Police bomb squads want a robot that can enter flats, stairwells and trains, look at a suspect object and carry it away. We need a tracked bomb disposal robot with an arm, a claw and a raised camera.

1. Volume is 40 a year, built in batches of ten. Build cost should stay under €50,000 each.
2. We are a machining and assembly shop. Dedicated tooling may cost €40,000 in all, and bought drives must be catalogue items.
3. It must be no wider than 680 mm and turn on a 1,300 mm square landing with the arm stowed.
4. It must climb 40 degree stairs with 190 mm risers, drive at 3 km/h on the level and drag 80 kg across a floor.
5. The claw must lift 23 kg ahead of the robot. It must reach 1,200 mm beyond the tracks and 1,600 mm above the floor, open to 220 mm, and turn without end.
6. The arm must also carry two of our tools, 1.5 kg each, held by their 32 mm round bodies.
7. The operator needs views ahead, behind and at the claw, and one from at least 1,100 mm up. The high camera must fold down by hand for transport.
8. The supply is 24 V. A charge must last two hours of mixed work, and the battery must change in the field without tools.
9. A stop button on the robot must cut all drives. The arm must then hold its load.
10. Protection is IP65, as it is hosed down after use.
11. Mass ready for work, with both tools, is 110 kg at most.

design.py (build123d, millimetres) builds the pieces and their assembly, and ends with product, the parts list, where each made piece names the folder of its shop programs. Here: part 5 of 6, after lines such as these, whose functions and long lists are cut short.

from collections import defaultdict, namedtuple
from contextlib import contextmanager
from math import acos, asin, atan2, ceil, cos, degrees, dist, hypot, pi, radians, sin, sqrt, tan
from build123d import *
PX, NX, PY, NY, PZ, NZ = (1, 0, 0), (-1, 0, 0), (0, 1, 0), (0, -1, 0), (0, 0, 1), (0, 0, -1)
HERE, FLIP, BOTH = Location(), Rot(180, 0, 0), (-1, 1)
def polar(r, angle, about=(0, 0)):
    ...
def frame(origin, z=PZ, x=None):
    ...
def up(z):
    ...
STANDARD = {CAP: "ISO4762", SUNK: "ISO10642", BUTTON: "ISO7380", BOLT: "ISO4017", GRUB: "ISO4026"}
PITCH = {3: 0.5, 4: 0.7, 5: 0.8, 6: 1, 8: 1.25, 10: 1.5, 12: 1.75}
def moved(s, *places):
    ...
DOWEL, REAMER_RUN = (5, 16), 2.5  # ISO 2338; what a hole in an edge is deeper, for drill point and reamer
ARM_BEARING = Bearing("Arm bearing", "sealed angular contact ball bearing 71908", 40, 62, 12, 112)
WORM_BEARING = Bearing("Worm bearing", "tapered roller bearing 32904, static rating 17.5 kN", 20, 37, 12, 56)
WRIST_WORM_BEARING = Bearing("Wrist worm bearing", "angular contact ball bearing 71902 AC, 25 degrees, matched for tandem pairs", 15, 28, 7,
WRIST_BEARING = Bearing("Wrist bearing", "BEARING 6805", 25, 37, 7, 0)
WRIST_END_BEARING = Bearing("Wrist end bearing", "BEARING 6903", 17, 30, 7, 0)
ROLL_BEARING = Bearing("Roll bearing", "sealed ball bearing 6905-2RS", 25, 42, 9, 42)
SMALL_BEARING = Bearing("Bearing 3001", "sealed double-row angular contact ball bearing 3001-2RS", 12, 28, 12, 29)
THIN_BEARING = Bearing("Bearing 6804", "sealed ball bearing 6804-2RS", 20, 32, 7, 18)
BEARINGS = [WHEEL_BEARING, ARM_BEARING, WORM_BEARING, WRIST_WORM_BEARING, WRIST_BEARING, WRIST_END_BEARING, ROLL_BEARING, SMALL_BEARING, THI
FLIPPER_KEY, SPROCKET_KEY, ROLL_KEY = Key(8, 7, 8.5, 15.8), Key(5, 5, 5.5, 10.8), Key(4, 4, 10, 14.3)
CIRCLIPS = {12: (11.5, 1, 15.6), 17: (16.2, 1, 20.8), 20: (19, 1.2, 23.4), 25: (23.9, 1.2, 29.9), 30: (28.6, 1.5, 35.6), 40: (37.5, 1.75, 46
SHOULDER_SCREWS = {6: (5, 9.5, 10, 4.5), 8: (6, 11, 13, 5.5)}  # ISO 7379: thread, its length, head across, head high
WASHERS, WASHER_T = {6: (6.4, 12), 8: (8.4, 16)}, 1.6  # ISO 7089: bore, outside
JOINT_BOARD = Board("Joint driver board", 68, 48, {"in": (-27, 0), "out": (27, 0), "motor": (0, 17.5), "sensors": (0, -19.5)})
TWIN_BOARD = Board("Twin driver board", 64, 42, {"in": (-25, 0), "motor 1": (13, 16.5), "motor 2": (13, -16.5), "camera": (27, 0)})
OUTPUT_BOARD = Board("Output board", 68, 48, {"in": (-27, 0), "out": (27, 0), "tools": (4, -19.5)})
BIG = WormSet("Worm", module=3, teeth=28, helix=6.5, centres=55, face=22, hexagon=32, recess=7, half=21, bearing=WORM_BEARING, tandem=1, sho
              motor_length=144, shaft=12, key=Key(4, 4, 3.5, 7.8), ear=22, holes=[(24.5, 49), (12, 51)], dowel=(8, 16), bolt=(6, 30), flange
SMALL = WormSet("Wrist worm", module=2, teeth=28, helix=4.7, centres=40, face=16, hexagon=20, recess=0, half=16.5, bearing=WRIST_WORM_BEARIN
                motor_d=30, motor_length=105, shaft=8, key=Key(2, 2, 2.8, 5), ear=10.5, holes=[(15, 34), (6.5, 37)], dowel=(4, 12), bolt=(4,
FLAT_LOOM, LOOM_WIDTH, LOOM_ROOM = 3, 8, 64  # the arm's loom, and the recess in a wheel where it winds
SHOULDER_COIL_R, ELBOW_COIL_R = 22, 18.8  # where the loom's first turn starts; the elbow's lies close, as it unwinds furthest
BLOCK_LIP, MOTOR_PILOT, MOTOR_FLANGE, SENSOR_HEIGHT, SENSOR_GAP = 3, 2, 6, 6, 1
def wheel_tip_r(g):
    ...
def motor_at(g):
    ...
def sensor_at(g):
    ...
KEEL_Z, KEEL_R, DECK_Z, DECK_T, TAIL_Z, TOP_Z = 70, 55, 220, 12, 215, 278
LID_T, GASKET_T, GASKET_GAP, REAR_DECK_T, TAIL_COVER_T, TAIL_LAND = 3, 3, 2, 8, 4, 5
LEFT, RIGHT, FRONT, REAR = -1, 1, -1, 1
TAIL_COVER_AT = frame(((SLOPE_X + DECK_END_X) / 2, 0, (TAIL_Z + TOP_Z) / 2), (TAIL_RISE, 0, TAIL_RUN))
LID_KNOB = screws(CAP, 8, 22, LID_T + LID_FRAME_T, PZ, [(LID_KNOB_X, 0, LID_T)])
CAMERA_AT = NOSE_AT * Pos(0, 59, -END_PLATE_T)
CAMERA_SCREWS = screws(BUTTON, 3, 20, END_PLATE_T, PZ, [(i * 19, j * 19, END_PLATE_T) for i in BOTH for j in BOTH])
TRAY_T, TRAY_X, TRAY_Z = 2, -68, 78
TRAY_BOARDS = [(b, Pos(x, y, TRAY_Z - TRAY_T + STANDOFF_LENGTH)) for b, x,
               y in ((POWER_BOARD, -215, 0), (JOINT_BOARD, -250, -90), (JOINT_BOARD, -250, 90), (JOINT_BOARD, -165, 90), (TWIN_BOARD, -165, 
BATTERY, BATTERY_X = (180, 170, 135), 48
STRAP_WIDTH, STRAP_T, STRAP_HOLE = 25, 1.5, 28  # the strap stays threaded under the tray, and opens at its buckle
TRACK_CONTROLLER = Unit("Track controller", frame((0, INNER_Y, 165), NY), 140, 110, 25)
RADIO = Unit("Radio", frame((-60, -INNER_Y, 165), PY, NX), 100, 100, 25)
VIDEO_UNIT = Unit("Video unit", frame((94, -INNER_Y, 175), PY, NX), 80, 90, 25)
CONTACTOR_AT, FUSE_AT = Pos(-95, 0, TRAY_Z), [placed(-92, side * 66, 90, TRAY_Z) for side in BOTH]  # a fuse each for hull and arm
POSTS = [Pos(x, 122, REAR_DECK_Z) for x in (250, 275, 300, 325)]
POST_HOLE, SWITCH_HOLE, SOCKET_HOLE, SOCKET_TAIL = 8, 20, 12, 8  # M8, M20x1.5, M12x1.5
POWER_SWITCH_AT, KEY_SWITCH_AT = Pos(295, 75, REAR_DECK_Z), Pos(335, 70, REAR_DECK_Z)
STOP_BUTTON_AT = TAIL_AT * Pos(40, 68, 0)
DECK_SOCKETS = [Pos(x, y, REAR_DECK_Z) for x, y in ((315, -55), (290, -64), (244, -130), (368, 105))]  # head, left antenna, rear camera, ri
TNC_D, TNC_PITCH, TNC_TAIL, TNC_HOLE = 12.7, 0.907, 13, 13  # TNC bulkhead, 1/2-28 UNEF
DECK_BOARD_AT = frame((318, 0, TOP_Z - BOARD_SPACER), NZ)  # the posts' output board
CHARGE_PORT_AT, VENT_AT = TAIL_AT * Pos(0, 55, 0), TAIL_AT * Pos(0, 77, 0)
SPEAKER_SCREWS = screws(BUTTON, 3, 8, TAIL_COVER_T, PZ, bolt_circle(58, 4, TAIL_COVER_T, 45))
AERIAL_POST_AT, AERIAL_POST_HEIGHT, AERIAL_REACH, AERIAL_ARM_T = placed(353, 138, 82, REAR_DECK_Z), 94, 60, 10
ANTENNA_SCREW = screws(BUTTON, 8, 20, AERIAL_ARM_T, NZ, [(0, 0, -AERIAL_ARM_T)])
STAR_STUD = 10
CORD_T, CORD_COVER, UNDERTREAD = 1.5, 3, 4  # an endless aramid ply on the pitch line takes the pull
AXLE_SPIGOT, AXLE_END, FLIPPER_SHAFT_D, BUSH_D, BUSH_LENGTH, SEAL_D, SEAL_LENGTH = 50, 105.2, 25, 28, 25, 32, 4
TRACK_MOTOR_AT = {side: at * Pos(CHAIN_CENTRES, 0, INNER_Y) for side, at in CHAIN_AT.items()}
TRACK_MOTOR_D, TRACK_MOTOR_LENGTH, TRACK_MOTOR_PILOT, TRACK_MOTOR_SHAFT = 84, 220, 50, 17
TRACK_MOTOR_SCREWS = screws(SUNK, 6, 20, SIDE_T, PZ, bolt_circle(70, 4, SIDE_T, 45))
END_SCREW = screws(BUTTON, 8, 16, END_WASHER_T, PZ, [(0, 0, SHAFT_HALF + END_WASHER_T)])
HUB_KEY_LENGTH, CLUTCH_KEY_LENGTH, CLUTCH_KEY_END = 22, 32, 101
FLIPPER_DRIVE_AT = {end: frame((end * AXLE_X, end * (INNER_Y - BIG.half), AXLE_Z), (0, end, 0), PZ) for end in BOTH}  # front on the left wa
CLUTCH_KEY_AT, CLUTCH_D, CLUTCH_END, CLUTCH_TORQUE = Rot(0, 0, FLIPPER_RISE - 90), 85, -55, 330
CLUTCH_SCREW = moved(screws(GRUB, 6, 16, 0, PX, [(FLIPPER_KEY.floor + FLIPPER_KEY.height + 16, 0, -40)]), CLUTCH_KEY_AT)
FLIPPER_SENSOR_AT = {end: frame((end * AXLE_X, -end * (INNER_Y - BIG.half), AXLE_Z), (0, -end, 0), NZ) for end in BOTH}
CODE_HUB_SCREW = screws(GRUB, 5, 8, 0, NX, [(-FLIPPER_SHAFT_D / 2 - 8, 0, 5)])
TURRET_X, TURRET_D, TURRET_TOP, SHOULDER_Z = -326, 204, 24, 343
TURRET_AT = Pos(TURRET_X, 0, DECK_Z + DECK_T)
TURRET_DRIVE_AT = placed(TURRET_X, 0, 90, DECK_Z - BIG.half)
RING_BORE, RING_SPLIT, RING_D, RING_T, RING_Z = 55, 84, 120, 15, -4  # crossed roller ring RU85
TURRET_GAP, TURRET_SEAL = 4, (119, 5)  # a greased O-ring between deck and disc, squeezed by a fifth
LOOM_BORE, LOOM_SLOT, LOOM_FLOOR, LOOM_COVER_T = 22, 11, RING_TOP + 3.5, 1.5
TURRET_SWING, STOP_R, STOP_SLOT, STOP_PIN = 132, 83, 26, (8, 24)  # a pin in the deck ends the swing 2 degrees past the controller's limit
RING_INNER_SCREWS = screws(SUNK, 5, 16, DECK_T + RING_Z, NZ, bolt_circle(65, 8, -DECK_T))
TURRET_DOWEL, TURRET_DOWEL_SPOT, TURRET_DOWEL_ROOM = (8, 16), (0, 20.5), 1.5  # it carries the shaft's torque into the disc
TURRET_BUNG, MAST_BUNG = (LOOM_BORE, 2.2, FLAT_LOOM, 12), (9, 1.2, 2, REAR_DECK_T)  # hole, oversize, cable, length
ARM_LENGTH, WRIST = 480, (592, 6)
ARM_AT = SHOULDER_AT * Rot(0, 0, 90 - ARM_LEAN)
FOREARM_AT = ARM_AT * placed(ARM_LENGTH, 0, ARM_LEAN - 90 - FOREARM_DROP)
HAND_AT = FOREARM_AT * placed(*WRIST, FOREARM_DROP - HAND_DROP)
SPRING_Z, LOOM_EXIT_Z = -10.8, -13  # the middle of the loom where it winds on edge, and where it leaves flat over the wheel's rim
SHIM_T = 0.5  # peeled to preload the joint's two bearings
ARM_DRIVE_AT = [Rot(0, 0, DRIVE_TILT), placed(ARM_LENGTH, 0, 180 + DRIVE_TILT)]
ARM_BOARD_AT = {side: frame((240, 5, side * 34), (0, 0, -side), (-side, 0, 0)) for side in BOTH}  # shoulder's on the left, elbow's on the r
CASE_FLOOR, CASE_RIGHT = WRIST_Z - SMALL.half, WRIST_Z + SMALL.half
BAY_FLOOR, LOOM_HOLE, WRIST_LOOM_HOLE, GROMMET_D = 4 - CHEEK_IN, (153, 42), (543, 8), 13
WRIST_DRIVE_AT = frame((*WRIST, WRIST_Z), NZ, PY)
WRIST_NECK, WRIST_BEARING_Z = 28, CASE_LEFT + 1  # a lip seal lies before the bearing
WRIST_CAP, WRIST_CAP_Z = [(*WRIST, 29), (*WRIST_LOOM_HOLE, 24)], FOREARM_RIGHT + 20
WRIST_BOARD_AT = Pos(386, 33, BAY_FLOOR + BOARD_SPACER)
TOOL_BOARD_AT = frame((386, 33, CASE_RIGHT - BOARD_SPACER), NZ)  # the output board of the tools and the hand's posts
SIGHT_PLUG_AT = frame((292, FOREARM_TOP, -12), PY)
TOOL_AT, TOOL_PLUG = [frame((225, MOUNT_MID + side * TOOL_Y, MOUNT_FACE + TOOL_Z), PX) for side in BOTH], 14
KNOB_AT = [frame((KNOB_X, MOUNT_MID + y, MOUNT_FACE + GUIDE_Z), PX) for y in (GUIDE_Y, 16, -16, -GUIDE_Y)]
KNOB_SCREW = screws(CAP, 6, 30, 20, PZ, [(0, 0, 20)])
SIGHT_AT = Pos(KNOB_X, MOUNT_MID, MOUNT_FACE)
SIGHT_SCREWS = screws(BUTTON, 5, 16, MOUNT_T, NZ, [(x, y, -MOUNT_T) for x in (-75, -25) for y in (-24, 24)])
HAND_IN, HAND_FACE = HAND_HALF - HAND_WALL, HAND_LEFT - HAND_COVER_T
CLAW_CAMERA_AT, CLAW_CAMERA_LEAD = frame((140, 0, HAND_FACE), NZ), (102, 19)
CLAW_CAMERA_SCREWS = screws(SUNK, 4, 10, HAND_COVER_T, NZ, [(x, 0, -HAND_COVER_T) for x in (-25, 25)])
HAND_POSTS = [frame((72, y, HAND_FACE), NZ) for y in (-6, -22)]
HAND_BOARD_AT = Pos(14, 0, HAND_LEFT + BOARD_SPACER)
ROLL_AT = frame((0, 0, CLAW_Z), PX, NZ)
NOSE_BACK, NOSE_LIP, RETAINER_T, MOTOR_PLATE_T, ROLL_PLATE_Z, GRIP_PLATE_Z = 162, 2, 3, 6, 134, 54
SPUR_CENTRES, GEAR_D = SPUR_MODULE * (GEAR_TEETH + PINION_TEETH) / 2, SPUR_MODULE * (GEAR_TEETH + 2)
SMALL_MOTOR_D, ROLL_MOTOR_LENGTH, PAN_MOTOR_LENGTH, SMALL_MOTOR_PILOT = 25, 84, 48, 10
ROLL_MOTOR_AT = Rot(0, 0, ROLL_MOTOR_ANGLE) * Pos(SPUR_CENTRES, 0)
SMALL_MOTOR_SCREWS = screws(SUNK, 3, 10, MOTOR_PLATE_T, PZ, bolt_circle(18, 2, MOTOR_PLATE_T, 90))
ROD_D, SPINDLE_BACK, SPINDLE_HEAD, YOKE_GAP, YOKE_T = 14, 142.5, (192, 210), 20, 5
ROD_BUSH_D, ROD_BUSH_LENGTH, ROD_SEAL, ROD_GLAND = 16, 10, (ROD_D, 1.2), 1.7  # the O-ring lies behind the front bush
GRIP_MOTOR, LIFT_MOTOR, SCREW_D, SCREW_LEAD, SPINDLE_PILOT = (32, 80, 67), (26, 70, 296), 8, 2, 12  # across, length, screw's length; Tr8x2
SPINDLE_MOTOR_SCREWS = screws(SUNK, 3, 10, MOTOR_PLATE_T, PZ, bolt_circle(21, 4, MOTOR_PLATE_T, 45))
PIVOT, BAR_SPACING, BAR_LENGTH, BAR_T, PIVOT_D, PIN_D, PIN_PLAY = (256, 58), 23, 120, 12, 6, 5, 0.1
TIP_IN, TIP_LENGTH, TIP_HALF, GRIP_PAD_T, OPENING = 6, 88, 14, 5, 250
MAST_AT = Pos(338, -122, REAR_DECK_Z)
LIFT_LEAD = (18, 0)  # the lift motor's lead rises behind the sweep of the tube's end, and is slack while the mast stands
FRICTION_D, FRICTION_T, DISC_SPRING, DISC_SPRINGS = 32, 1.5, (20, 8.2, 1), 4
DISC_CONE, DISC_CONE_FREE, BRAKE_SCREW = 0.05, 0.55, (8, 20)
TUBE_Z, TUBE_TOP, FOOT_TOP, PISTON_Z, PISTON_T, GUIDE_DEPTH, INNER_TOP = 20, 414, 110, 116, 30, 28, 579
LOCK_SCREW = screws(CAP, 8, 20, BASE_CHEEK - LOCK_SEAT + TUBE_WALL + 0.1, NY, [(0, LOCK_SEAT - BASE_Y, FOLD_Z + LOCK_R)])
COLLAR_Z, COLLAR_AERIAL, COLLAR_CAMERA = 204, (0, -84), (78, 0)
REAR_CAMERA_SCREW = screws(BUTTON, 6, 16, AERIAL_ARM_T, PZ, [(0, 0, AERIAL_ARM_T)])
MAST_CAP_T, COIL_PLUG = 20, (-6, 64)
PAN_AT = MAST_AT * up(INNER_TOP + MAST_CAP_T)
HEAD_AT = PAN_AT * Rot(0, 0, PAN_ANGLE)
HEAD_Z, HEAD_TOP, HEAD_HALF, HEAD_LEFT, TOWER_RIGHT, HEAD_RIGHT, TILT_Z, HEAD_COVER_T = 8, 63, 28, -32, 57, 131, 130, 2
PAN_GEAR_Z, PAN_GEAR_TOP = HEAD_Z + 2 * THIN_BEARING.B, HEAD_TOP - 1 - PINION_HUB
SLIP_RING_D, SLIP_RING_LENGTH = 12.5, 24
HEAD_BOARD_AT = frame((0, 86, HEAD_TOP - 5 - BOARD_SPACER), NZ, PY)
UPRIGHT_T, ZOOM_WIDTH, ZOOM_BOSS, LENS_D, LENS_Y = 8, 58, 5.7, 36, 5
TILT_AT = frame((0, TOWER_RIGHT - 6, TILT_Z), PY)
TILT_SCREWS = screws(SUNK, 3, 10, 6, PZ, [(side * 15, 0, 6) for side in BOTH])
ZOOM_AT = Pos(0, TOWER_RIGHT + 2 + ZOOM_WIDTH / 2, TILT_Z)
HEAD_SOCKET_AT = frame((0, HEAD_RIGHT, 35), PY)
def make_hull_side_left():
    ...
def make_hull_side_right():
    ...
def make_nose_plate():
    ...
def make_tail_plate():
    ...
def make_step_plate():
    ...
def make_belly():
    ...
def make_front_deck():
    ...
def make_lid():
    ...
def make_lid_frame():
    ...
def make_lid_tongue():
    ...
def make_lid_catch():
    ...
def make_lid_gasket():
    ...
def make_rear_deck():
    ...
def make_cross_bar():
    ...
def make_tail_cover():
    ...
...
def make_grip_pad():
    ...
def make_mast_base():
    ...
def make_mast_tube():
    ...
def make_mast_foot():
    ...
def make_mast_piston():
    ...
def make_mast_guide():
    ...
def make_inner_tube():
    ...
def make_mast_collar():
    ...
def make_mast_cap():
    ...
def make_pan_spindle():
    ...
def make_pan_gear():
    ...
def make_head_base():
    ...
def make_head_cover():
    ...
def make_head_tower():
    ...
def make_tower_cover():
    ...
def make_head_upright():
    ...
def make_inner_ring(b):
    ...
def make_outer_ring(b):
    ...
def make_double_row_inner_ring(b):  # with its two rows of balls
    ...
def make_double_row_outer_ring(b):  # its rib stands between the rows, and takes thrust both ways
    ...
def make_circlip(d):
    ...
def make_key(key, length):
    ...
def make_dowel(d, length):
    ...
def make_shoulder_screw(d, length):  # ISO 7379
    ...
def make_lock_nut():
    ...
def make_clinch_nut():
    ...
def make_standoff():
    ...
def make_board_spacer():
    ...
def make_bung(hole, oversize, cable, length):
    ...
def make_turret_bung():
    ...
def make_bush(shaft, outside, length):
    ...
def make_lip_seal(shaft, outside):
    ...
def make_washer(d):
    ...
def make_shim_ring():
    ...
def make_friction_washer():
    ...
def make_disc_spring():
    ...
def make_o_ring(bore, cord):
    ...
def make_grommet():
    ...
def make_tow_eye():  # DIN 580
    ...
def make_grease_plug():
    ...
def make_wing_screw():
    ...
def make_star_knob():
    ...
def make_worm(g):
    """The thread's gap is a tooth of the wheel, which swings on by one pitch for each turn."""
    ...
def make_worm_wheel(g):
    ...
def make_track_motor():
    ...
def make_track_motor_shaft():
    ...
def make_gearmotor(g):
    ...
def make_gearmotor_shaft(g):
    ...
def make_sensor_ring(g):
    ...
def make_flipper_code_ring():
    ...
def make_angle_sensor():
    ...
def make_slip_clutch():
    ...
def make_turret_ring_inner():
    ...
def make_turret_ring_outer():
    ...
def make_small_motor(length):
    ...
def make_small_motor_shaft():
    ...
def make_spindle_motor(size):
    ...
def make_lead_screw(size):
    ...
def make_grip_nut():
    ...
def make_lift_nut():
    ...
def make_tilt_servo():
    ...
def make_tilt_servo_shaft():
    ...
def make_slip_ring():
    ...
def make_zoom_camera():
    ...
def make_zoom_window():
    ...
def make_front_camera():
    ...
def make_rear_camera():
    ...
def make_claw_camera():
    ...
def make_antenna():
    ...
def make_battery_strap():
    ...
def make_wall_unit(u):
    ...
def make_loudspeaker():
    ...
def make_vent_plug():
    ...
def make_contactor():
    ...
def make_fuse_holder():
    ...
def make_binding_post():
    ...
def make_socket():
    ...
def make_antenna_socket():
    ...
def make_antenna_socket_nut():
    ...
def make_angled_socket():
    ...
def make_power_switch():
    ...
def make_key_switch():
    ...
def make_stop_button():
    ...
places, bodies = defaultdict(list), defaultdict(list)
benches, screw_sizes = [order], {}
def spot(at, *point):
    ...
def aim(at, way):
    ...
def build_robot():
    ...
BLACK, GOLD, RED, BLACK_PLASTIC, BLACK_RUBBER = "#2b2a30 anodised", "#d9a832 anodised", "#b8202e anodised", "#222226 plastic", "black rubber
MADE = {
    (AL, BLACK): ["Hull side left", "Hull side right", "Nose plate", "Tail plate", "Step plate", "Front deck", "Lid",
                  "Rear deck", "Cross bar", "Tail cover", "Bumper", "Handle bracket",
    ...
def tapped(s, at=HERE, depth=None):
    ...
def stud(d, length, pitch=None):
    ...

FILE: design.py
def piece_list():
    pieces = {name: {"folder": "knob" if name.endswith(" knob") else name.lower().replace(" ", "_"), "material": material, "finish": finish}
              for (material, finish), names in MADE.items() for name in names}

    def buy(name, what, material=None, grams=None, finish=None, **more):
        pieces[name] = {key: value for key, value in {"bought": what, "material": material, "grams": grams, "finish": finish, **more}.items() if value}

    def buy_motor(name, what, grams, moving, **more):
        buy(name, what, "steel", grams, "dark grey paint", **more)
        for part, part_grams in moving.items():
            buy(part, what, "bronze" if part.endswith("nut") else "steel", part_grams)

    for name, s in screw_sizes.items():
        buy(name, f"{STANDARD[s.kind]} M{s.d}x{s.length}", finish="blackened steel" if s[:3] == END_SCREW[:3] else "stainless steel")
    for b in BEARINGS:
        buy(f"{b.name} inner ring", b.bought, "steel", round(0.35 * b.grams))
        buy(f"{b.name} outer ring", b.bought, "steel", round(0.65 * b.grams))
    for d, (_, t, _) in CIRCLIPS.items():
        buy(f"Circlip {d}", f"circlip DIN 471 {d}x{t}", "spring steel", round(d * t / 18, 1), "blackened steel", flexible=True)
    for d in WASHERS:
        buy(f"Washer M{d}", f"ISO7089 M{d}", finish="stainless steel")
    for name, form, key, length in (("Flipper key", "AB", FLIPPER_KEY, HUB_KEY_LENGTH), ("Clutch key", "A", FLIPPER_KEY, CLUTCH_KEY_LENGTH), ("Roll key", "A", ROLL_KEY, 12)):
        buy(name, f"parallel key DIN 6885 {form} {key.width}x{key.height}x{length}", "steel", round(key.width * key.height * length * 0.0072, 1))
    for name, d, length in (("Claw pivot screw", 6, 30), ("Tilt pivot screw", 6, 16), ("Mast pivot screw", 8, 12), ("Mast brake screw", *BRAKE_SCREW)):
        buy(name, f"shoulder screw ISO 7379 {d}x{length}", "stainless steel", 11, threads=stud(*SHOULDER_SCREWS[d][:2]))
    for name, (d, length) in (("Worm block dowel", BIG.dowel), ("Wrist worm block dowel", SMALL.dowel), ("Turret stop pin", STOP_PIN), ("Turret dowel", TURRET_DOWEL)):
        buy(name, f"hardened dowel pin ISO 8734 {d}x{length}", "steel", round(d * d * length * 0.0062, 1))
    for g, torque, grams in ((BIG, 520, (230, 640)), (SMALL, 130, (90, 260))):
        for name, part_grams in zip((g.name, f"{g.name} wheel"), grams):
            buy(name, f"hourglass worm reducer set {g.teeth}:1, module {g.module}, centres {g.centres}, case-hardened worm and wheel, {torque} N m in slewing duty", "steel", part_grams)
    for name, what in (("Dowel", "ISO2338 5x16"), ("Arm dowel", "ISO2338 5x16"), ("Crank pin", "ISO2338 5x18"),
                       ("Fingertip pin", "ISO2338 5x28"), ("Lock nut", "ISO7040 M5"), ("Clinch nut", "CLINCH M5"), ("Standoff", "STANDOFF M3x8")):
        buy(name, what)
    buy("Board spacer", "nylon spacer 3.2 x 6 x 5", "PA6", 0.1, "white plastic")
    buy("Lid knob", "thumb screw M8x22 with a folding ring and a sealing washer", "stainless steel", 36, "blackened steel", threads=stud(LID_KNOB.d, LID_KNOB.length))
    buy("Battery strap", f"webbing strap {STRAP_WIDTH} mm with cam buckle", "fabric", 60, "black fabric")
    buy("Track cord", f"endless rubberised aramid cord ply {CORD_T} mm, 400 N/mm", "fabric", 380, BLACK_RUBBER)
    buy("Turret bung", f"slit rubber sealing grommet for a {LOOM_BORE} mm hole and a {FLAT_LOOM} x {LOOM_WIDTH} mm flat cable", "rubber EPDM", 5.5, BLACK_RUBBER)
    buy("Mast bung", f"slit rubber sealing grommet for a {MAST_BUNG[0]} mm hole and a {MAST_BUNG[2]} mm cable", "rubber EPDM", 2, BLACK_RUBBER)
    buy("Rod bush", "polymer plain bush 14 x 16 x 10", "acetal (POM)", 0.7, "grey plastic")
    buy("Rod seal", "ORING {}x{}".format(*ROD_SEAL), "rubber NBR", finish=BLACK_RUBBER)
    buy("Wrist seal", "lip seal 28 x 37 x 4 NBR", "rubber NBR", 3, BLACK_RUBBER)
    buy("Shim ring", f"peelable shim ring 40 x 46 x {SHIM_T}", "stainless steel", 1.6)
    buy("Friction washer", f"friction lining washer 8.2 x {FRICTION_D} x {FRICTION_T}", "phenolic laminate", 2, "dark grey plastic")
    buy("Disc spring", "disc spring DIN 2093 {}x{}x{}, ".format(*DISC_SPRING) + f"{DISC_SPRING[2] + DISC_CONE_FREE} high when free", "stainless spring steel 301", 2)
    buy("Star knob", "star knob screw M5x10", "PA6", 6, BLACK_PLASTIC, threads=stud(5, STAR_STUD))
    buy("Shaft bush", "polymer plain bush 25 x 28 x 25", "acetal (POM)", 5, "grey plastic")
    buy("Shaft seal", "lip seal 25 x 32 x 4 NBR", "rubber NBR", 3, BLACK_RUBBER)
    buy("Thrust washer", "polymer thrust washer 25 x 42 x 1.5", "acetal (POM)", 2, "grey plastic")
    buy("Turret seal", "ORING {}x{}".format(*TURRET_SEAL), "rubber NBR", finish=BLACK_RUBBER)
    buy("Grommet", "rubber cable grommet for a 13 mm hole", "rubber EPDM", 0.5, BLACK_RUBBER)
    buy("Tow eye", "eye bolt DIN 580 M8, stainless", "stainless steel", 55, threads=stud(8, 13))
    buy("Grease plug", "sealing plug M8", "aluminium", 7, BLACK, threads=stud(8, 8))
    buy("Wing screw", "wing screw M8 with a 90 degree cone seat, stainless", "stainless steel", 42, threads=stud(8, LOCK_SCREW.length))
    buy("Chain", "roller chain ISO 606 06B-1, 66 links, nickel plated", "steel", 260)
    buy("Flipper belt", "toothed belt HTD 1134-14M-16 with a grip backing", "rubber CR", 200, BLACK_RUBBER)
    buy("Slip clutch", f"toothed slip clutch, set to {CLUTCH_TORQUE} N m, keyed bore 25", "steel", 1150, threads=tapped(CLUTCH_SCREW, depth=CLUTCH_SCREW.length - 1))
    buy("Turret ring inner", "crossed roller bearing RU85", "steel", 380, threads=tapped(RING_INNER_SCREWS, depth=RING_T))
    buy("Turret ring outer", "crossed roller bearing RU85", "steel", 620)
    buy("Angle sensor", "absolute magnetic encoder read head 5 V", "aluminium", 6, "blue plastic")
    for g, grams in ((BIG, 45), (SMALL, 15)):
        buy(f"{g.name} sensor ring", f"magnetic code ring {2 * wheel_tip_r(g) - 7:g}", "steel", grams, "blackened steel")
    buy("Flipper code ring", f"magnetic code ring {2 * wheel_tip_r(BIG) - 7:g} on a hub, bore 25", "aluminium", 80, "blackened steel",
        threads=tapped(CODE_HUB_SCREW, depth=CODE_HUB_SCREW.length))
    buy_motor("Track motor", "DC gear motor 24 V 500 W, planetary 16:1, with spring brake and encoder", 4400, {"Track motor shaft": 150}, threads=tapped(TRACK_MOTOR_SCREWS))
    for name, watts, ratio, torque, grams in (("Flipper motor", 150, 140, 20, 1020), ("Shoulder motor", 150, 270, 37, 1100), ("Elbow motor", 150, 170, 23, 1020),
                                              ("Turret motor", 80, 74, 6, 900), ("Wrist motor", 70, 150, 9, 450)):
        buy_motor(name, f"DC gear motor 24 V {watts} W, high-torque planetary {ratio}:1, {torque} N m, with spring brake and encoder", grams, {f"{name} shaft": grams // 32})
    buy_motor("Roll motor", "DC gear motor 24 V 17 W, planetary 560:1, with spring brake and multi-turn absolute encoder", 220, {"Roll motor shaft": 8},
              threads=tapped(SMALL_MOTOR_SCREWS))
    buy_motor("Pan motor", "DC gear motor 24 V 4 W, planetary 270:1, with multi-turn absolute encoder", 110, {"Pan motor shaft": 8}, threads=tapped(SMALL_MOTOR_SCREWS))
    buy_motor("Grip motor", "DC gear motor 24 V 35 W, 180 rpm, with encoder, lead screw Tr8x2 and nut", 300, {"Grip screw": 28, "Grip nut": 60}, threads=tapped(SPINDLE_MOTOR_SCREWS))
    buy_motor("Lift motor", "DC gear motor 24 V 15 W with encoder, limit switches, lead screw Tr8x2 and nut", 170,
              {"Lift screw": 100, "Lift nut": 30}, threads=tapped(SPINDLE_MOTOR_SCREWS))
    buy_motor("Tilt servo", "worm gear servo motor 24 V 3 W with angle sensor", 80, {"Tilt servo shaft": 10}, threads=tapped(TILT_SCREWS))
    buy("Slip ring", "capsule slip ring 12.4 mm, 12 ways of 2 A", "ABS", 10, BLACK_PLASTIC)
    buy("Zoom camera", "sealed 30x zoom camera with LED lights 12 V 6 W", "aluminium", 450, BLACK,
        threads=[{"male": False, "d": 5, "pitch": PITCH[5], "from": [0, ZOOM_WIDTH / 2 - 1.8, 0], "to": [0, ZOOM_WIDTH / 2 - 14, 0]}])
    buy("Zoom window", f"glass window {LENS_D} x 2", "glass", 5, "clear")
    buy("Front camera", "sealed driving camera with infrared lights and flange gasket 12 V 3 W", "aluminium", 110, BLACK, threads=tapped(CAMERA_SCREWS))
    buy("Rear camera", "sealed rear driving camera with infrared lights 12 V 3 W", "aluminium", 110, BLACK, threads=tapped(REAR_CAMERA_SCREW))
    buy("Claw camera", "sealed claw camera with LED lights 12 V 4 W", "aluminium", 220, BLACK, threads=tapped(CLAW_CAMERA_SCREWS))
    buy("Sight", "sealed twin camera and range finder unit 12 V 5 W", "aluminium", 420, BLACK,
        threads=tapped(SIGHT_SCREWS) + tapped(moved(KNOB_SCREW, *KNOB_AT[1:3]), SIGHT_AT))
    buy("Tool", "EOD disruptor, bought-in equipment", "stainless steel", 1500, "stainless steel")
    buy("Antenna", "omnidirectional antenna 2.3 GHz with spring base", "ABS", 170, BLACK_PLASTIC, threads=tapped(ANTENNA_SCREW))
    buy("Battery", "sealed lithium iron phosphate battery pack 24 V 13 Ah, 8 cells in series, good for 80 A, with protection circuit, handle, an 80 A and a 10 A fuse",
        "ABS", 3500, "dark grey plastic")
    buy("Track controller", "two-channel DC motor controller 24 V 2 x 50 A with brake outputs and CAN", "aluminium", 550, "aluminium")
    buy("Radio", "COFDM mesh IP radio 12 V 12 W", "aluminium", 400, "dark grey paint")
    buy("Video unit", "video encoder, network switch and audio amplifier 12 V 8 W", "aluminium", 260, "aluminium")
    buy("Loudspeaker", "sealed loudspeaker 50 mm 8 ohm 5 W with microphone", "ABS", 45, BLACK_PLASTIC, threads=tapped(SPEAKER_SCREWS))
    buy("Vent plug", "membrane vent plug M12x1.5", "PA6", 2, BLACK_PLASTIC, threads=stud(SOCKET_HOLE, 10, 1.5))
    buy("Contactor", "sealed DC contactor 24 V coil 150 A", "PA6", 190, BLACK_PLASTIC)
    buy("Fuse holder", "bolt-down fuse holder with a 20 A fuse", "PA6", 40, BLACK_PLASTIC)
    for colour, finish in (("Red", "#d8322c plastic"), ("Black", BLACK_PLASTIC)):
        buy(f"{colour} binding post", f"insulated binding post M8, {colour.lower()}", "PA6", 9, finish, threads=stud(POST_HOLE, 9))
    for name, what in (("Socket", "sealed panel socket M12 with keyed plug"), ("Angled socket", "sealed panel socket M12 with keyed angled plug")):
        buy(name, what, "PA6", 25, BLACK_PLASTIC, threads=stud(SOCKET_HOLE, SOCKET_TAIL, 1.5))
    buy("Antenna socket", "sealed TNC coaxial bulkhead socket 50 ohm with plug", "brass", 30, "chrome", threads=stud(TNC_D, TNC_TAIL, TNC_PITCH))
    buy("Antenna socket nut", "panel nut 1/2-28 UNEF", "brass", 2, "chrome", threads=[{"male": False, "d": TNC_D, "pitch": TNC_PITCH, "from": [0, 0, 0], "to": [0, 0, 3]}])
    for name, what, finish in (("Power switch", "lit sealed power switch 24 V 10 A", "stainless steel"), ("Key switch", "sealed key switch 24 V 5 A", "stainless steel"),
                               ("Stop button", "latching stop button 24 V 5 A", "#d8322c plastic")):
        buy(name, what, "PA6", 35, finish, threads=stud(SWITCH_HOLE, 12, 1.5))
    return pieces


# ================================================================ cables

LINK_AT = {"hull": HERE, "turret": TURRET_AT, "upper arm": ARM_AT, "forearm": FOREARM_AT, "hand": HAND_AT,
           "mast": MAST_AT, "inner mast": MAST_AT, "head": HEAD_AT, "camera": HEAD_AT}
BEND, PLUG_TOP, RED_LEAD = 3.4, 10, "#c0281e plastic"  # least radius, x d
COIL_R, COIL_TURNS, COIL_FOOT, COIL_TOP = 7.5, 25, (-18, 66, 150), (-9, 64, 485)
cables = []


def terminal(at, x, y, z, way=PZ):
    return at * frame((x, y, z), way)


def sockets(b, at):
    return {name: at * Pos(*place, PLUG_TOP) for name, place in b.sockets.items()}


def lay(d, *legs, bend=0, finish=BLACK_RUBBER):
    """A cable. Each leg is (body, start, corners in the body's frame, end); it leaves start and end along their Z."""
    r, way = bend or BEND * d, []
    for body, start, *turns, end in legs:
        ends = [[(at * up(z)).position for z in (0, r + 0.1)] if at else [] for at in (start, end)]
        way += [(body, p) for p in ends[0] + [(LINK_AT[body] * Pos(*p)).position for p in turns] + ends[1][::-1]]
    through = []
    for (_, a), (body, b), (_, c) in zip(way[:1] + way, way, way[1:] + way[-1:]):
        arrive, leave = (b - a if a != b else c - b).normalized(), (c - b if b != c else b - a).normalized()
        half = radians(arrive.get_angle(leave)) / 2
        if half < 0.02:
            through.append((body, b, leave))
        else:
            middle = b + (leave - arrive).normalized() * r * (1 / cos(half) - 1)
            through += [(body, b - arrive * r * tan(half), arrive), (body, middle, (arrive + leave).normalized()), (body, b + leave * r * tan(half), leave)]
    cables.append({"d": d, "finish": finish, "through": [[body, [round(v, 2) for v in p], [round(v, 4) for v in along]] for body, p, along in through]})
    return cables[-1]["through"]


def motor_end(g, at):
    return at * motor_at(g) * up(g.motor_length + MOTOR_FLANGE)


def sensor_end(g, at):
    return terminal(at * sensor_at(g), 7, 0, -SENSOR_HEIGHT / 2, PX)


def lay_encoder_lead(body, driver, g, at, *turns):
    lay(2, (body, driver["sensors"] * Pos(-4, 0), *turns, motor_end(g, at) * Pos(-8, 8)))


def unit_socket(u, x):
    return terminal(u.at, x, u.height / 2 + 6, u.depth - 8, PY)

def wire_hull():
    power, front, turret, rear, lift = [sockets(b, at) for b, at in TRAY_BOARDS]
    outputs = sockets(OUTPUT_BOARD, DECK_BOARD_AT)
    plus, minus, logic = [Pos(BATTERY_X - 65, y, TRAY_Z + TRAY_T + BATTERY[2] + 16) for y in (0, 12, -12)]
    studs = [CONTACTOR_AT * Pos(0, y, 62) for y in (-10, 10)]
    lay(6, ("hull", plus, (-53, -3, 252), studs[0]), finish=RED_LEAD)
    lay(6, ("hull", studs[1], (-95, 100, 247), unit_socket(TRACK_CONTROLLER, -52)), finish=RED_LEAD)
    lay(6, ("hull", minus, (-18, 83, 252), unit_socket(TRACK_CONTROLLER, -18)))
    left, right = [Pos(TRACK_MOTOR_AT[side].position) for side in BOTH]
    lay(6, ("hull", unit_socket(TRACK_CONTROLLER, 52), (176, 112, 247), terminal(left, 0, TRACK_MOTOR_LENGTH, 18, PY)), finish=RED_LEAD)
    lay(6, ("hull", unit_socket(TRACK_CONTROLLER, 42), (160, 104, 247), terminal(left, -12, TRACK_MOTOR_LENGTH, 18, PY)))
    lay(6, ("hull", unit_socket(TRACK_CONTROLLER, 24), (160, 110, 247), (165, -96, 163), terminal(right, 0, -TRACK_MOTOR_LENGTH, 18, NY)), finish=RED_LEAD)
    lay(6, ("hull", unit_socket(TRACK_CONTROLLER, 14), (152, 102, 247), (156, -96, 150), terminal(right, -12, -TRACK_MOTOR_LENGTH, 18, NY)))
    lay(3, ("hull", unit_socket(TRACK_CONTROLLER, 33), (169, 110, 240), terminal(left, 12, TRACK_MOTOR_LENGTH, 18, PY)))
    lay(3, ("hull", unit_socket(TRACK_CONTROLLER, 4), (150, 96, 238), (170, -88, 175), terminal(right, 12, -TRACK_MOTOR_LENGTH, 18, NY)))
    lay(4, ("hull", logic, (-34, -13, 245), (-116, -17, 212), power["battery"]))
    feeds = [terminal(studs[1], 4, 0, z, PX) for z in (-7, -3)]
    lay(4, ("hull", feeds[0], (-77, -20, 133), FUSE_AT[0] * Pos(0, -12, 30)), finish=RED_LEAD)
    lay(4, ("hull", feeds[1], (-77, 40, 137), FUSE_AT[1] * Pos(0, -12, 30)), finish=RED_LEAD)
    lay(4, ("hull", FUSE_AT[0] * Pos(0, 12, 30), (-133, -57, 122), power["motor bus"] * Pos(0, 3.6)), finish=RED_LEAD)
    lay(4, ("hull", FUSE_AT[1] * Pos(0, 12, 30), (-200, 50, 124), power["arm supply"] * Pos(0, -3.6)), finish=RED_LEAD)
    lay(4, ("hull", unit_socket(TRACK_CONTROLLER, -27), (-70, 108, 240), power["motor bus"] * Pos(0, -3.6)))
    lay(4, ("hull", unit_socket(TRACK_CONTROLLER, -8), (-107, 105, 239), power["arm supply"] * Pos(0, 3.6)))
    lay(2, ("hull", power["coil"], (-163, -16, 101), terminal(CONTACTOR_AT, -20, 0, 20, NX)))
    lay(4, ("hull", power["front flippers"], front["in"]))
    lay(4, ("hull", power["turret"], turret["in"]))
    lay(4, ("hull", power["rear flippers"], rear["in"]))
    lay(4, ("hull", power["mast"], lift["in"]))
    lay(3, ("hull", power["tracks"], (-80, 116, 237), unit_socket(TRACK_CONTROLLER, -36)))
    lay(3, ("hull", power["radio"], (-120, -115, 232), unit_socket(RADIO, 30)))
    lay(4, ("hull", power["video"], (-70, -100, 240), unit_socket(VIDEO_UNIT, 8)))
    lay(4, ("hull", unit_socket(RADIO, -30), (20, -128, 240), unit_socket(VIDEO_UNIT, 22)), finish="blue plastic")
    lay(4, ("hull", front["motor"], (-149, -108, 147), motor_end(BIG, FLIPPER_DRIVE_AT[FRONT])))
    lay(2, ("hull", front["sensors"], (-293, 100, 154), sensor_end(BIG, FLIPPER_SENSOR_AT[FRONT])))
    lay(4, ("hull", turret["motor"], (-120, 66, 162), motor_end(BIG, TURRET_DRIVE_AT)))
    lay(2, ("hull", turret["sensors"], (-255, 5, 123), sensor_end(BIG, TURRET_DRIVE_AT)))
    lay(4, ("hull", rear["motor"], (9, 112, 154), motor_end(BIG, FLIPPER_DRIVE_AT[REAR])))
    lay(2, ("hull", rear["sensors"], (-69, -91, 128), (165, -100, 170), (290, -100, 170), sensor_end(BIG, FLIPPER_SENSOR_AT[REAR])))
    lay_encoder_lead("hull", front, BIG, FLIPPER_DRIVE_AT[FRONT], (-149, -116, 147))
    lay_encoder_lead("hull", turret, BIG, TURRET_DRIVE_AT, (-120, 56, 168))
    lay_encoder_lead("hull", rear, BIG, FLIPPER_DRIVE_AT[REAR], (9, 108, 176))
    lay(3, ("hull", unit_socket(VIDEO_UNIT, -8), (70, -121, 236), (-389, -11, 149), terminal(CAMERA_AT, 0, -24, -11, NY)))
    lay(3, ("hull", power["charger"], (4, 116, 147), (162, 84, 166), terminal(CHARGE_PORT_AT, 0, 0, -SOCKET_TAIL, NZ)))
    lay(2, ("hull", unit_socket(VIDEO_UNIT, -15), (160, -110, 233), (217, -68, 164), terminal(TAIL_COVER_AT, 0, 0, -11, NZ)))
    tails = [terminal(at, 0, 0, -tail, NZ) for at, tail in zip(DECK_SOCKETS, 2 * (SOCKET_TAIL, TNC_TAIL))]
    lay(4, ("hull", power["head"], (-137, -98, 214), (239, -86, 261), (260, -81, 264), tails[0]))
    lay(3, ("hull", unit_socket(RADIO, 10), (192, -79, 258), tails[1]))
    lay(3, ("hull", unit_socket(VIDEO_UNIT, -22), (196, -84, 260), (250, -78, 261), tails[2]))
    lay(3, ("hull", unit_socket(RADIO, -10), (182, -84, 261), (323, 29, 261), tails[3]))
    lay(4, ("hull", power["panel"], (-129, 37, 124), (-6, 112, 155), (326, 60, 180), terminal(STOP_BUTTON_AT, 0, -4, -30, NZ)))
    lay(3, ("hull", terminal(STOP_BUTTON_AT, 0, 4, -30, NZ), (396, 48, 213), terminal(POWER_SWITCH_AT, -4, 0, -30, NZ)))
    lay(3, ("hull", terminal(POWER_SWITCH_AT, 4, 0, -30, NZ), terminal(KEY_SWITCH_AT, 0, -4, -30, NZ)))
    lay(4, ("hull", power["outputs"], (-60, 105, 200), (285, 100, 225), outputs["in"]))
    for at, x in zip(POSTS, (-9, -7, -5, -3)):
        lay(1.5, ("hull", outputs["tools"] * Pos(x, 0), (315, 100, 250), spot(at, 0, 0, -36), terminal(at, 0, 0, -12, NZ)))
    lay(2, ("hull", lift["motor 1"], (179, -127, 256), terminal(MAST_AT, *LIFT_LEAD, -REAR_DECK_T, NZ)), ("hull", None, spot(MAST_AT, *LIFT_LEAD, 14), None),
        ("mast", None, (0, 0, TUBE_Z), terminal(MAST_AT, 0, 0, FOOT_TOP - MOTOR_PLATE_T - LIFT_MOTOR[1], NZ)))


def clock_spring(at, fork, first_r):
    """Out through a wheel stub's window and loosely round its nose: the corners that go with the fork, those that go with the upper arm, and its end."""
    turns = [(3, 5), (-19, -8)] + [polar(first_r + 0.62 * k, 262 + 60 * k) for k in range(11)]
    inner = [spot(LINK_AT[fork].inverse() * ARM_AT * at, *p, SPRING_Z) for p in turns[:-1]]
    return inner, [spot(at, *turns[-1], LOOM_EXIT_Z)], ARM_AT * at * Rot(0, 0, 172) * frame((24.4, 0, LOOM_EXIT_Z), PY)


def wire_arm():
    """The flat loom twists along the axes of turret and wrist, and winds like a clock spring at shoulder and elbow."""
    shoulder, elbow = [sockets(JOINT_BOARD, ARM_AT * ARM_BOARD_AT[side]) for side in BOTH]
    wrist, hand = sockets(JOINT_BOARD, FOREARM_AT * WRIST_BOARD_AT), sockets(TWIN_BOARD, HAND_AT * HAND_BOARD_AT)
    outputs, plug = sockets(OUTPUT_BOARD, FOREARM_AT * TOOL_BOARD_AT), terminal(FOREARM_AT * SIGHT_PLUG_AT, 24, 0, 11, PX)
    inner, outer, end = clock_spring(ARM_DRIVE_AT[0], "turret", SHOULDER_COIL_R)
    lay(FLAT_LOOM, ("hull", sockets(*TRAY_BOARDS[0])["arm"], terminal(TURRET_DRIVE_AT, 0, 0, -BIG.face / 2, NZ)),
        ("turret", None, (0, 0, LOOM_FLOOR + 2), (0, -70, LOOM_FLOOR + 2), (0, -70, SHOULDER_Z - DECK_Z - DECK_T), *inner, None), ("upper arm", None, *outer, None),
        ("upper arm", end, (36, -26, LOOM_EXIT_Z), (130, -26, -17), (212, -30, -13), shoulder["in"]))
    inner, outer, end = clock_spring(ARM_DRIVE_AT[1], "forearm", ELBOW_COIL_R)
    lay(FLAT_LOOM, ("upper arm", elbow["out"], (289, 31, -14), end), ("upper arm", None, *outer[::-1], None),
        ("forearm", None, *inner[::-1], (0, 0, -59), (*LOOM_HOLE, -59), (*LOOM_HOLE, 1), (335, LOOM_HOLE[1], 1), wrist["in"]))
    lay(FLAT_LOOM, ("upper arm", shoulder["out"], elbow["in"]))
    lay(3, ("upper arm", shoulder["motor"], motor_end(BIG, ARM_AT * ARM_DRIVE_AT[0])))
    lay(3, ("upper arm", elbow["motor"], motor_end(BIG, ARM_AT * ARM_DRIVE_AT[1])))
    lay(2, ("upper arm", shoulder["sensors"], (183, -18, 35), (106, -9, -6), sensor_end(BIG, ARM_AT * ARM_DRIVE_AT[0])))
    lay(2, ("upper arm", elbow["sensors"], (266, -11, -1), (302, 1, -26), sensor_end(BIG, ARM_AT * ARM_DRIVE_AT[1])))
    for driver, at in zip((shoulder, elbow), ARM_DRIVE_AT):
        lay_encoder_lead("upper arm", driver, BIG, ARM_AT * at)
    lay(FLAT_LOOM, ("forearm", wrist["out"], outputs["in"]))
    lay(FLAT_LOOM, ("forearm", outputs["out"], (435, 29, 15), terminal(FOREARM_AT, *WRIST_LOOM_HOLE, CASE_RIGHT, NZ)),
        ("forearm", None, (*WRIST_LOOM_HOLE, WRIST_CAP_Z - 6), (*WRIST, WRIST_CAP_Z - 6), None),
        ("hand", terminal(HAND_AT, 0, 0, -4.5, NZ), (-4, 33, -26), hand["in"]))
    lay(3, ("forearm", wrist["motor"], motor_end(SMALL, FOREARM_AT * WRIST_DRIVE_AT)))
    lay(2, ("forearm", wrist["sensors"], (439, 5, 15), sensor_end(SMALL, FOREARM_AT * WRIST_DRIVE_AT)))
    lay_encoder_lead("forearm", wrist, SMALL, FOREARM_AT * WRIST_DRIVE_AT)
    lay(2, ("forearm", outputs["tools"], (355, 48, 9), (310, 44, -6), terminal(FOREARM_AT * SIGHT_PLUG_AT, 0, 0, -SOCKET_TAIL, NZ)))
    lay(2, ("hand", hand["motor 1"], (34, 13, -59), terminal(HAND_AT * ROLL_AT * ROLL_MOTOR_AT, -6, 0, ROLL_PLATE_Z - ROLL_MOTOR_LENGTH, NZ)))
    lay(2, ("hand", hand["motor 2"], (15, -23, -42), terminal(HAND_AT * ROLL_AT, 0, 0.5 - GRIP_MOTOR[0] / 2, 10, NY)))
    lay(2, ("hand", hand["camera"] * Pos(0, 4), (45, 15, -60), (50, 24, -73), terminal(HAND_AT, *CLAW_CAMERA_LEAD, HAND_FACE)))
    for post, y in zip(HAND_POSTS, (-2, -5)):
        lay(1.5, ("hand", hand["camera"] * Pos(0, y), spot(post, 0, 0, -24.2), None), ("hand", None, spot(post, 0, 0, -12), None))
    lay(7, ("forearm", plug, (440, 150, 15), (500, 178, 60), (545, 160, 100),
            (560, 126, 118), terminal(FOREARM_AT * SIGHT_AT, -50, 31, 14, PY)), bend=36)
    for tool in TOOL_AT:
        lay(3, ("forearm", plug, (327, 72, 30), (190, 74, 42), (186, 74, 110), terminal(FOREARM_AT * tool, 0, 0, -TOOL_PLUG, NZ)))


def wire_mast():
    head, plugs = sockets(TWIN_BOARD, HEAD_AT * HEAD_BOARD_AT), [at * up(42) for at in DECK_SOCKETS]
    ring, aerial = PAN_GEAR_TOP - 9, AERIAL_POST_AT * Pos(AERIAL_REACH, 0, AERIAL_POST_HEIGHT + AERIAL_ARM_T)
    coil, quarters = lay(5, ("hull", plugs[0], None), ("inner mast", None, terminal(MAST_AT, *COIL_PLUG, INNER_TOP - 42, NZ))), 4 * COIL_TURNS
    rise = (Vector(COIL_TOP) - Vector(COIL_FOOT)) / quarters
    coil[2:2] = [["mast", spot(MAST_AT, *(Vector(COIL_FOOT) + rise * k + Vector(polar(COIL_R, 90 * k)))),
                  aim(HERE, (rise + Vector(polar(pi / 2 * COIL_R, 90 * k + 90))).normalized())] for k in range(quarters + 1)]
    lay(4, ("hull", plugs[1], None), ("mast", None, (-42, 60, 130), (-30, 46, COLLAR_Z + 14), (-30, -40, COLLAR_Z + 14),
                                      terminal(MAST_AT, 0, COLLAR_AERIAL[1] + 13, COLLAR_Z + 24, PY)))
    lay(4, ("hull", terminal(DECK_SOCKETS[2], 24, 0, 11, PX), None),
        ("mast", None, (-54, -51, 48), (-24, -52, 92), (40, -50, 108), (74, -44, 158), terminal(MAST_AT, COLLAR_CAMERA[0], -20, COLLAR_Z - 20, NY)))
    lay(4, ("hull", plugs[3], (371, 152, 390), terminal(aerial, -13, 0, 14, NX)))
    lay(5, ("head", terminal(HEAD_AT * HEAD_SOCKET_AT, 0, -24, 11, NY), (0, HEAD_RIGHT + 34, 105), None),
        ("camera", None, (0, HEAD_RIGHT + 30, TILT_Z + 21), terminal(HEAD_AT * ZOOM_AT, 0, ZOOM_WIDTH / 2, 21, PY)), bend=20)
    lay(2, ("inner mast", terminal(MAST_AT, *COIL_PLUG, INNER_TOP + SOCKET_TAIL), (0, 0, INNER_TOP + 15), terminal(PAN_AT, 0, 0, ring - SLIP_RING_LENGTH, NZ)))
    lay(2, ("head", terminal(HEAD_AT, 0, 0, ring), (0, 0, 60), (13, 26, 60), (13, 41, 56), (2, 43, 35), head["in"]))
    lay(2, ("head", head["camera"], (3, 101, 16), (-7, 88, 33), terminal(HEAD_AT * HEAD_SOCKET_AT, 0, 0, -SOCKET_TAIL, NZ)))
    lay(1.5, ("head", head["motor 1"], (2, 55, 35), (2, 46, 35), (13, 39, 40), (14.5, 30, 59), (17, 6, 59), (17, 6, 100), terminal(HEAD_AT, 0, SPUR_CENTRES - 12, 100, NY)))
    lay(1.5, ("head", head["motor 2"], (-2, 55, 35), (-2, 46, 35), (-13, 39, 40), (-14.5, 30, 59), (-17, 6, 59),
              (-17, 6, 90), (-14, 22, 112), terminal(HEAD_AT * TILT_AT, 0, 0, -20, NZ)))


if __name__ == "__main__":
    build_robot()
    wire_hull()
    wire_arm()
    wire_mast()

    def copies(name, piece):
        return [place * piece for place in places[name]]

    def arm(*values):
        return dict(zip(("turret", "shoulder", "elbow", "wrist", "claw roll", "grip"), values))

    assembly = Compound(children=[
        *copies("Nose plate", make_nose_plate()),  # Nose plate
        *copies("Bumper", make_bumper()),  # Bumper
        *copies("Tow bar", make_tow_bar()),  # Tow bar
        *copies("Hull side left", make_hull_side_left()),  # Hull side left
        *copies("Hull side right", make_hull_side_right()),  # Hull side right
        *copies("Tail plate", make_tail_plate()),  # Tail plate
        *copies("Handle bracket", make_handle_bracket()),  # Handle bracket
        *copies("Handle bar", make_handle_bar()),  # Handle bar
        *copies("Stub axle", make_stub_axle()),  # Stub axle
        *copies("Motor sprocket", make_motor_sprocket()),  # Motor sprocket
        *copies("Worm block", make_worm_block()),  # Worm block
        *copies("Worm", make_worm(BIG)),  # Worm
        *copies("Worm wheel", make_worm_wheel(BIG)),  # Worm wheel
        *copies("Flipper shaft", make_flipper_shaft()),  # Flipper shaft
        *copies("Electronics tray", make_electronics_tray()),  # Electronics tray
        *copies("Power board", make_power_board()),  # Power board
        *copies("Joint driver board", make_joint_driver_board()),  # Joint driver board
        *copies("Twin driver board", make_twin_driver_board()),  # Twin driver board
        *copies("Output board", make_output_board()),  # Output board
        *copies("Belly", make_belly()),  # Belly
        *copies("Upper arm right", make_upper_arm_right()),  # Upper arm right
        *copies("Shoulder cheek right", make_shoulder_cheek_right()),  # Shoulder cheek right
        *copies("Wheel stub", make_wheel_stub()),  # Wheel stub
        *copies("Elbow cheek right", make_elbow_cheek_right()),  # Elbow cheek right
        *copies("Upper arm left", make_upper_arm_left()),  # Upper arm left
        *copies("Arm cover left", make_arm_cover_left()),  # Arm cover left
        *copies("Arm cover right", make_arm_cover_right()),  # Arm cover right
        *copies("Forearm", make_forearm()),  # Forearm
        *copies("Wire clip", make_wire_clip()),  # Wire clip
        *copies("Hand housing", make_hand_housing()),  # Hand housing
        *copies("Wrist shaft", make_wrist_shaft()),  # Wrist shaft
        *copies("Hand guard", make_hand_guard()),  # Hand guard
        *copies("Hand nose", make_hand_nose()),  # Hand nose
        *copies("Roll spacer", make_roll_spacer()),  # Roll spacer
        *copies("Bearing retainer", make_bearing_retainer()),  # Bearing retainer
        *copies("Roll spindle", make_roll_spindle()),  # Roll spindle
        *copies("Roll gear", make_roll_gear()),  # Roll gear
        *copies("Push rod", make_push_rod()),  # Push rod
        *copies("Grip carriage", make_grip_carriage()),  # Grip carriage
        *copies("Grip motor plate", make_grip_motor_plate()),  # Grip motor plate
        *copies("Roll motor plate", make_roll_motor_plate()),  # Roll motor plate
        *copies("Pinion", make_pinion()),  # Pinion
        *copies("Hand cover", make_hand_cover()),  # Hand cover
        *copies("Crosshead", make_crosshead()),  # Crosshead
        *copies("Claw yoke", make_claw_yoke()),  # Claw yoke
        *copies("Inner bar", make_inner_bar()),  # Inner bar
        *copies("Outer bar", make_outer_bar()),  # Outer bar
        *copies("Fingertip", make_fingertip()),  # Fingertip
        *copies("Grip pad", make_grip_pad()),  # Grip pad
        *copies("Wrist worm block", make_wrist_worm_block()),  # Wrist worm block
        *copies("Wrist worm", make_worm(SMALL)),  # Wrist worm
        *copies("Wrist worm wheel", make_worm_wheel(SMALL)),  # Wrist worm wheel
        *copies("Wrist spacer", make_wrist_spacer()),  # Wrist spacer
        *copies("Forearm cover", make_forearm_cover()),  # Forearm cover
        *copies("Wrist cap", make_wrist_cap()),  # Wrist cap
        *copies("Mount post", make_mount_post()),  # Mount post
        *copies("Shoulder cheek left", make_shoulder_cheek_left()),  # Shoulder cheek left
        *copies("Trunnion", make_trunnion()),  # Trunnion
        *copies("Elbow cheek left", make_elbow_cheek_left()),  # Elbow cheek left
        *copies("Elbow cover", make_elbow_cover()),  # Elbow cover
        *copies("Elbow plate", make_elbow_plate()),  # Elbow plate
        *copies("Turret disc", make_turret_disc()),  # Turret disc
        *copies("Turret shaft", make_turret_shaft()),  # Turret shaft
        *copies("Shoulder cover", make_shoulder_cover()),  # Shoulder cover
        *copies("Shoulder cap", make_shoulder_cap()),  # Shoulder cap
        *copies("Cap plate", make_cap_plate()),  # Cap plate
        *copies("Loom cover", make_loom_cover()),  # Loom cover
        *copies("Front deck", make_front_deck()),  # Front deck
        *copies("Step plate", make_step_plate()),  # Step plate
        *copies("Rear deck", make_rear_deck()),  # Rear deck
        *copies("Cross bar", make_cross_bar()),  # Cross bar
        *copies("Aerial post", make_aerial_post()),  # Aerial post
        *copies("Aerial arm", make_aerial_arm()),  # Aerial arm
        *copies("Tail cover", make_tail_cover()),  # Tail cover
        *copies("Mast base", make_mast_base()),  # Mast base
        *copies("Mast foot", make_mast_foot()),  # Mast foot
        *copies("Mast piston", make_mast_piston()),  # Mast piston
        *copies("Inner tube", make_inner_tube()),  # Inner tube
        *copies("Mast tube", make_mast_tube()),  # Mast tube
        *copies("Mast collar", make_mast_collar()),  # Mast collar
        *copies("Mast guide", make_mast_guide()),  # Mast guide
        *copies("Mast cap", make_mast_cap()),  # Mast cap
        *copies("Pan spindle", make_pan_spindle()),  # Pan spindle
        *copies("Head base", make_head_base()),  # Head base
        *copies("Pan gear", make_pan_gear()),  # Pan gear
        *copies("Head tower", make_head_tower()),  # Head tower
        *copies("Tower cover", make_tower_cover()),  # Tower cover
        *copies("Head upright", make_head_upright()),  # Head upright
        *copies("Head cover", make_head_cover()),  # Head cover
        *copies("Wheel hub", make_wheel_hub()),  # Wheel hub
        *copies("Wheel disc", make_wheel_disc()),  # Wheel disc
        *copies("Hub spacer", make_hub_spacer()),  # Hub spacer
        *copies("Chain wheel", make_chain_wheel()),  # Chain wheel
        *copies("Chain shoe", make_chain_shoe()),  # Chain shoe
        *copies("Jack block", make_jack_block()),  # Jack block
        *copies("Rail spine", make_rail_spine()),  # Rail spine
        *copies("Rail runner", make_rail_runner()),  # Rail runner
        *copies("Rail strut", make_rail_strut()),  # Rail strut
        *copies("Tensioner bracket", make_tensioner_bracket()),  # Tensioner bracket
        *copies("Tensioner shoe", make_tensioner_shoe()),  # Tensioner shoe
        *copies("Track", make_track()),  # Track
        *copies("Guide horn", make_guide_horn()),  # Guide horn
        *copies("Flipper wheel", make_flipper_wheel()),  # Flipper wheel
        *copies("Flange ring", make_flange_ring()),  # Flange ring
        *copies("Flipper plate", make_flipper_plate()),  # Flipper plate
        *copies("Flipper hub", make_flipper_hub()),  # Flipper hub
        *copies("Tip roller", make_tip_roller()),  # Tip roller
        *copies("Tip axle", make_tip_axle()),  # Tip axle
        *copies("End washer", make_end_washer()),  # End washer
        *copies("Mount plate", make_mount_plate()),  # Mount plate
        *copies("Tool saddle", make_tool_saddle()),  # Tool saddle
        *copies("Guide rod", make_guide_rod()),  # Guide rod
        *copies("Red knob", make_knob()),  # Red knob
        *copies("Gold knob", make_knob()),  # Gold knob
        *copies("Mount tie", make_mount_tie()),  # Mount tie
        *copies("Tool clamp", make_tool_clamp()),  # Tool clamp
        *copies("Battery cradle", make_battery_cradle()),  # Battery cradle
        *copies("Battery guide", make_battery_guide()),  # Battery guide
        *copies("Battery strap", make_battery_strap()),  # Battery strap
        *copies("Lid gasket", make_lid_gasket()),  # Lid gasket
        *copies("Lid", make_lid()),  # Lid
        *copies("Lid frame", make_lid_frame()),  # Lid frame
        *copies("Lid tongue", make_lid_tongue()),  # Lid tongue
        *copies("Lid catch", make_lid_catch()),  # Lid catch
        *copies("Front camera", make_front_camera()),  # Front camera
        *copies("Tow eye", make_tow_eye()),  # Tow eye
        *copies("Socket", make_socket()),  # Socket
        *copies("Antenna socket", make_antenna_socket()),  # Antenna socket
        *copies("Antenna socket nut", make_antenna_socket_nut()),  # Antenna socket nut
        *copies("Vent plug", make_vent_plug()),  # Vent plug
        *copies("Stop button", make_stop_button()),  # Stop button
        *copies("Shaft bush", make_bush(FLIPPER_SHAFT_D, BUSH_D, BUSH_LENGTH)),  # Shaft bush
        *copies("Shaft seal", make_lip_seal(FLIPPER_SHAFT_D, SEAL_D)),  # Shaft seal
        *copies("Wrist seal", make_lip_seal(WRIST_NECK, WRIST_BEARING.D)),  # Wrist seal
        *copies("Rod bush", make_bush(ROD_D, ROD_BUSH_D, ROD_BUSH_LENGTH)),  # Rod bush
        *copies("Rod seal", make_o_ring(*ROD_SEAL)),  # Rod seal
        *copies("Shim ring", make_shim_ring()),  # Shim ring
        *copies("Track motor", make_track_motor()),  # Track motor
        *copies("Track motor shaft", make_track_motor_shaft()),  # Track motor shaft
        *copies("Circlip 17", make_circlip(17)),  # Circlip 17
        *copies("Worm block dowel", make_dowel(*BIG.dowel)),  # Worm block dowel
        *copies("Angle sensor", make_angle_sensor()),  # Angle sensor
        *copies("Flipper code ring", make_flipper_code_ring()),  # Flipper code ring
        *copies("Worm bearing inner ring", make_inner_ring(WORM_BEARING)),  # Worm bearing inner ring
        *copies("Worm bearing outer ring", make_outer_ring(WORM_BEARING)),  # Worm bearing outer ring
        *copies("Flipper motor", make_gearmotor(BIG)),  # Flipper motor
        *copies("Flipper motor shaft", make_gearmotor_shaft(BIG)),  # Flipper motor shaft
        *copies("Worm sensor ring", make_sensor_ring(BIG)),  # Worm sensor ring
        *copies("Slip clutch", make_slip_clutch()),  # Slip clutch
        *copies("Circlip 30", make_circlip(30)),  # Circlip 30
        *copies("Clutch key", make_key(FLIPPER_KEY, CLUTCH_KEY_LENGTH)),  # Clutch key
        *copies("Radio", make_wall_unit(RADIO)),  # Radio

        *copies("Video unit", make_wall_unit(VIDEO_UNIT)),  # Video unit
        *copies("Track controller", make_wall_unit(TRACK_CONTROLLER)),  # Track controller
        *copies("Standoff", make_standoff()),  # Standoff
        *copies("Clinch nut", make_clinch_nut()),  # Clinch nut
        *copies("Contactor", make_contactor()),  # Contactor
        *copies("Fuse holder", make_fuse_holder()),  # Fuse holder
        *copies("Arm dowel", make_dowel(*DOWEL)),  # Arm dowel
        *copies("Dowel", make_dowel(*DOWEL)),  # Dowel
        *copies("Turret stop pin", make_dowel(*STOP_PIN)),  # Turret stop pin
        *copies("Turret dowel", make_dowel(*TURRET_DOWEL)),  # Turret dowel
        *copies("Washer M6", make_washer(6)),  # Washer M6
        *copies("Arm bearing inner ring", make_inner_ring(ARM_BEARING)),  # Arm bearing inner ring
        *copies("Arm bearing outer ring", make_outer_ring(ARM_BEARING)),  # Arm bearing outer ring
        *copies("Shoulder motor", make_gearmotor(BIG)),  # Shoulder motor
        *copies("Shoulder motor shaft", make_gearmotor_shaft(BIG)),  # Shoulder motor shaft
        *copies("Elbow motor", make_gearmotor(BIG)),  # Elbow motor
        *copies("Elbow motor shaft", make_gearmotor_shaft(BIG)),  # Elbow motor shaft
        *copies("Grease plug", make_grease_plug()),  # Grease plug
        *copies("Grommet", make_grommet()),  # Grommet
        *copies("Angled socket", make_angled_socket()),  # Angled socket
        *copies("Board spacer", make_board_spacer()),  # Board spacer
        *copies("Wrist bearing inner ring", make_inner_ring(WRIST_BEARING)),  # Wrist bearing inner ring
        *copies("Wrist bearing outer ring", make_outer_ring(WRIST_BEARING)),  # Wrist bearing outer ring
        *copies("Roll bearing inner ring", make_inner_ring(ROLL_BEARING)),  # Roll bearing inner ring
        *copies("Roll bearing outer ring", make_outer_ring(ROLL_BEARING)),  # Roll bearing outer ring
        *copies("Roll key", make_key(ROLL_KEY, 12)),  # Roll key
        *copies("Circlip 25", make_circlip(25)),  # Circlip 25
        *copies("Bearing 3001 inner ring", make_double_row_inner_ring(SMALL_BEARING)),  # Bearing 3001 inner ring
        *copies("Bearing 3001 outer ring", make_double_row_outer_ring(SMALL_BEARING)),  # Bearing 3001 outer ring
        *copies("Circlip 12", make_circlip(12)),  # Circlip 12
        *copies("Grip nut", make_grip_nut()),  # Grip nut
        *copies("Grip motor", make_spindle_motor(GRIP_MOTOR)),  # Grip motor
        *copies("Grip screw", make_lead_screw(GRIP_MOTOR)),  # Grip screw
        *copies("Roll motor", make_small_motor(ROLL_MOTOR_LENGTH)),  # Roll motor
        *copies("Roll motor shaft", make_small_motor_shaft()),  # Roll motor shaft
        *copies("Claw camera", make_claw_camera()),  # Claw camera
        *copies("Red binding post", make_binding_post()),  # Red binding post
        *copies("Black binding post", make_binding_post()),  # Black binding post
        *copies("Claw pivot screw", make_shoulder_screw(6, 30)),  # Claw pivot screw
        *copies("Lock nut", make_lock_nut()),  # Lock nut
        *copies("Crank pin", make_dowel(PIN_D, 18)),  # Crank pin
        *copies("Fingertip pin", make_dowel(PIN_D, 2 * TIP_HALF)),  # Fingertip pin
        *copies("Wrist worm block dowel", make_dowel(*SMALL.dowel)),  # Wrist worm block dowel
        *copies("Wrist worm bearing inner ring", make_inner_ring(WRIST_WORM_BEARING)),  # Wrist worm bearing inner ring
        *copies("Wrist worm bearing outer ring", make_outer_ring(WRIST_WORM_BEARING)),  # Wrist worm bearing outer ring
        *copies("Wrist motor", make_gearmotor(SMALL)),  # Wrist motor
        *copies("Wrist motor shaft", make_gearmotor_shaft(SMALL)),  # Wrist motor shaft
        *copies("Wrist worm sensor ring", make_sensor_ring(SMALL)),  # Wrist worm sensor ring
        *copies("Wrist end bearing inner ring", make_inner_ring(WRIST_END_BEARING)),  # Wrist end bearing inner ring
        *copies("Wrist end bearing outer ring", make_outer_ring(WRIST_END_BEARING)),  # Wrist end bearing outer ring
        *copies("Turret bung", make_turret_bung()),  # Turret bung
        *copies("Turret ring inner", make_turret_ring_inner()),  # Turret ring inner
        *copies("Turret ring outer", make_turret_ring_outer()),  # Turret ring outer
        *copies("Turret seal", make_o_ring(*TURRET_SEAL)),  # Turret seal
        *copies("Turret motor", make_gearmotor(BIG)),  # Turret motor
        *copies("Turret motor shaft", make_gearmotor_shaft(BIG)),  # Turret motor shaft
        *copies("Mast bung", make_bung(*MAST_BUNG)),  # Mast bung
        *copies("Power switch", make_power_switch()),  # Power switch
        *copies("Key switch", make_key_switch()),  # Key switch
        *copies("Antenna", make_antenna()),  # Antenna
        *copies("Loudspeaker", make_loudspeaker()),  # Loudspeaker
        *copies("Lift motor", make_spindle_motor(LIFT_MOTOR)),  # Lift motor
        *copies("Lift screw", make_lead_screw(LIFT_MOTOR)),  # Lift screw
        *copies("Lift nut", make_lift_nut()),  # Lift nut
        *copies("Rear camera", make_rear_camera()),  # Rear camera
        *copies("Bearing 6804 inner ring", make_inner_ring(THIN_BEARING)),  # Bearing 6804 inner ring
        *copies("Bearing 6804 outer ring", make_outer_ring(THIN_BEARING)),  # Bearing 6804 outer ring
        *copies("Slip ring", make_slip_ring()),  # Slip ring
        *copies("Pan motor", make_small_motor(PAN_MOTOR_LENGTH)),  # Pan motor
        *copies("Pan motor shaft", make_small_motor_shaft()),  # Pan motor shaft
        *copies("Tilt servo", make_tilt_servo()),  # Tilt servo
        *copies("Tilt servo shaft", make_tilt_servo_shaft()),  # Tilt servo shaft
        *copies("Zoom camera", make_zoom_camera()),  # Zoom camera
        *copies("Zoom window", make_zoom_window()),  # Zoom window
        *copies("Tilt pivot screw", make_shoulder_screw(6, 16)),  # Tilt pivot screw
        *copies("Mast pivot screw", make_shoulder_screw(8, 12)),  # Mast pivot screw
        *copies("Mast brake screw", make_shoulder_screw(*BRAKE_SCREW)),  # Mast brake screw
        *copies("Friction washer", make_friction_washer()),  # Friction washer
        *copies("Washer M8", make_washer(8)),  # Washer M8
        *copies("Disc spring", make_disc_spring()),  # Disc spring
        *copies("Star knob", make_star_knob()),  # Star knob
        *copies("Wing screw", make_wing_screw()),  # Wing screw
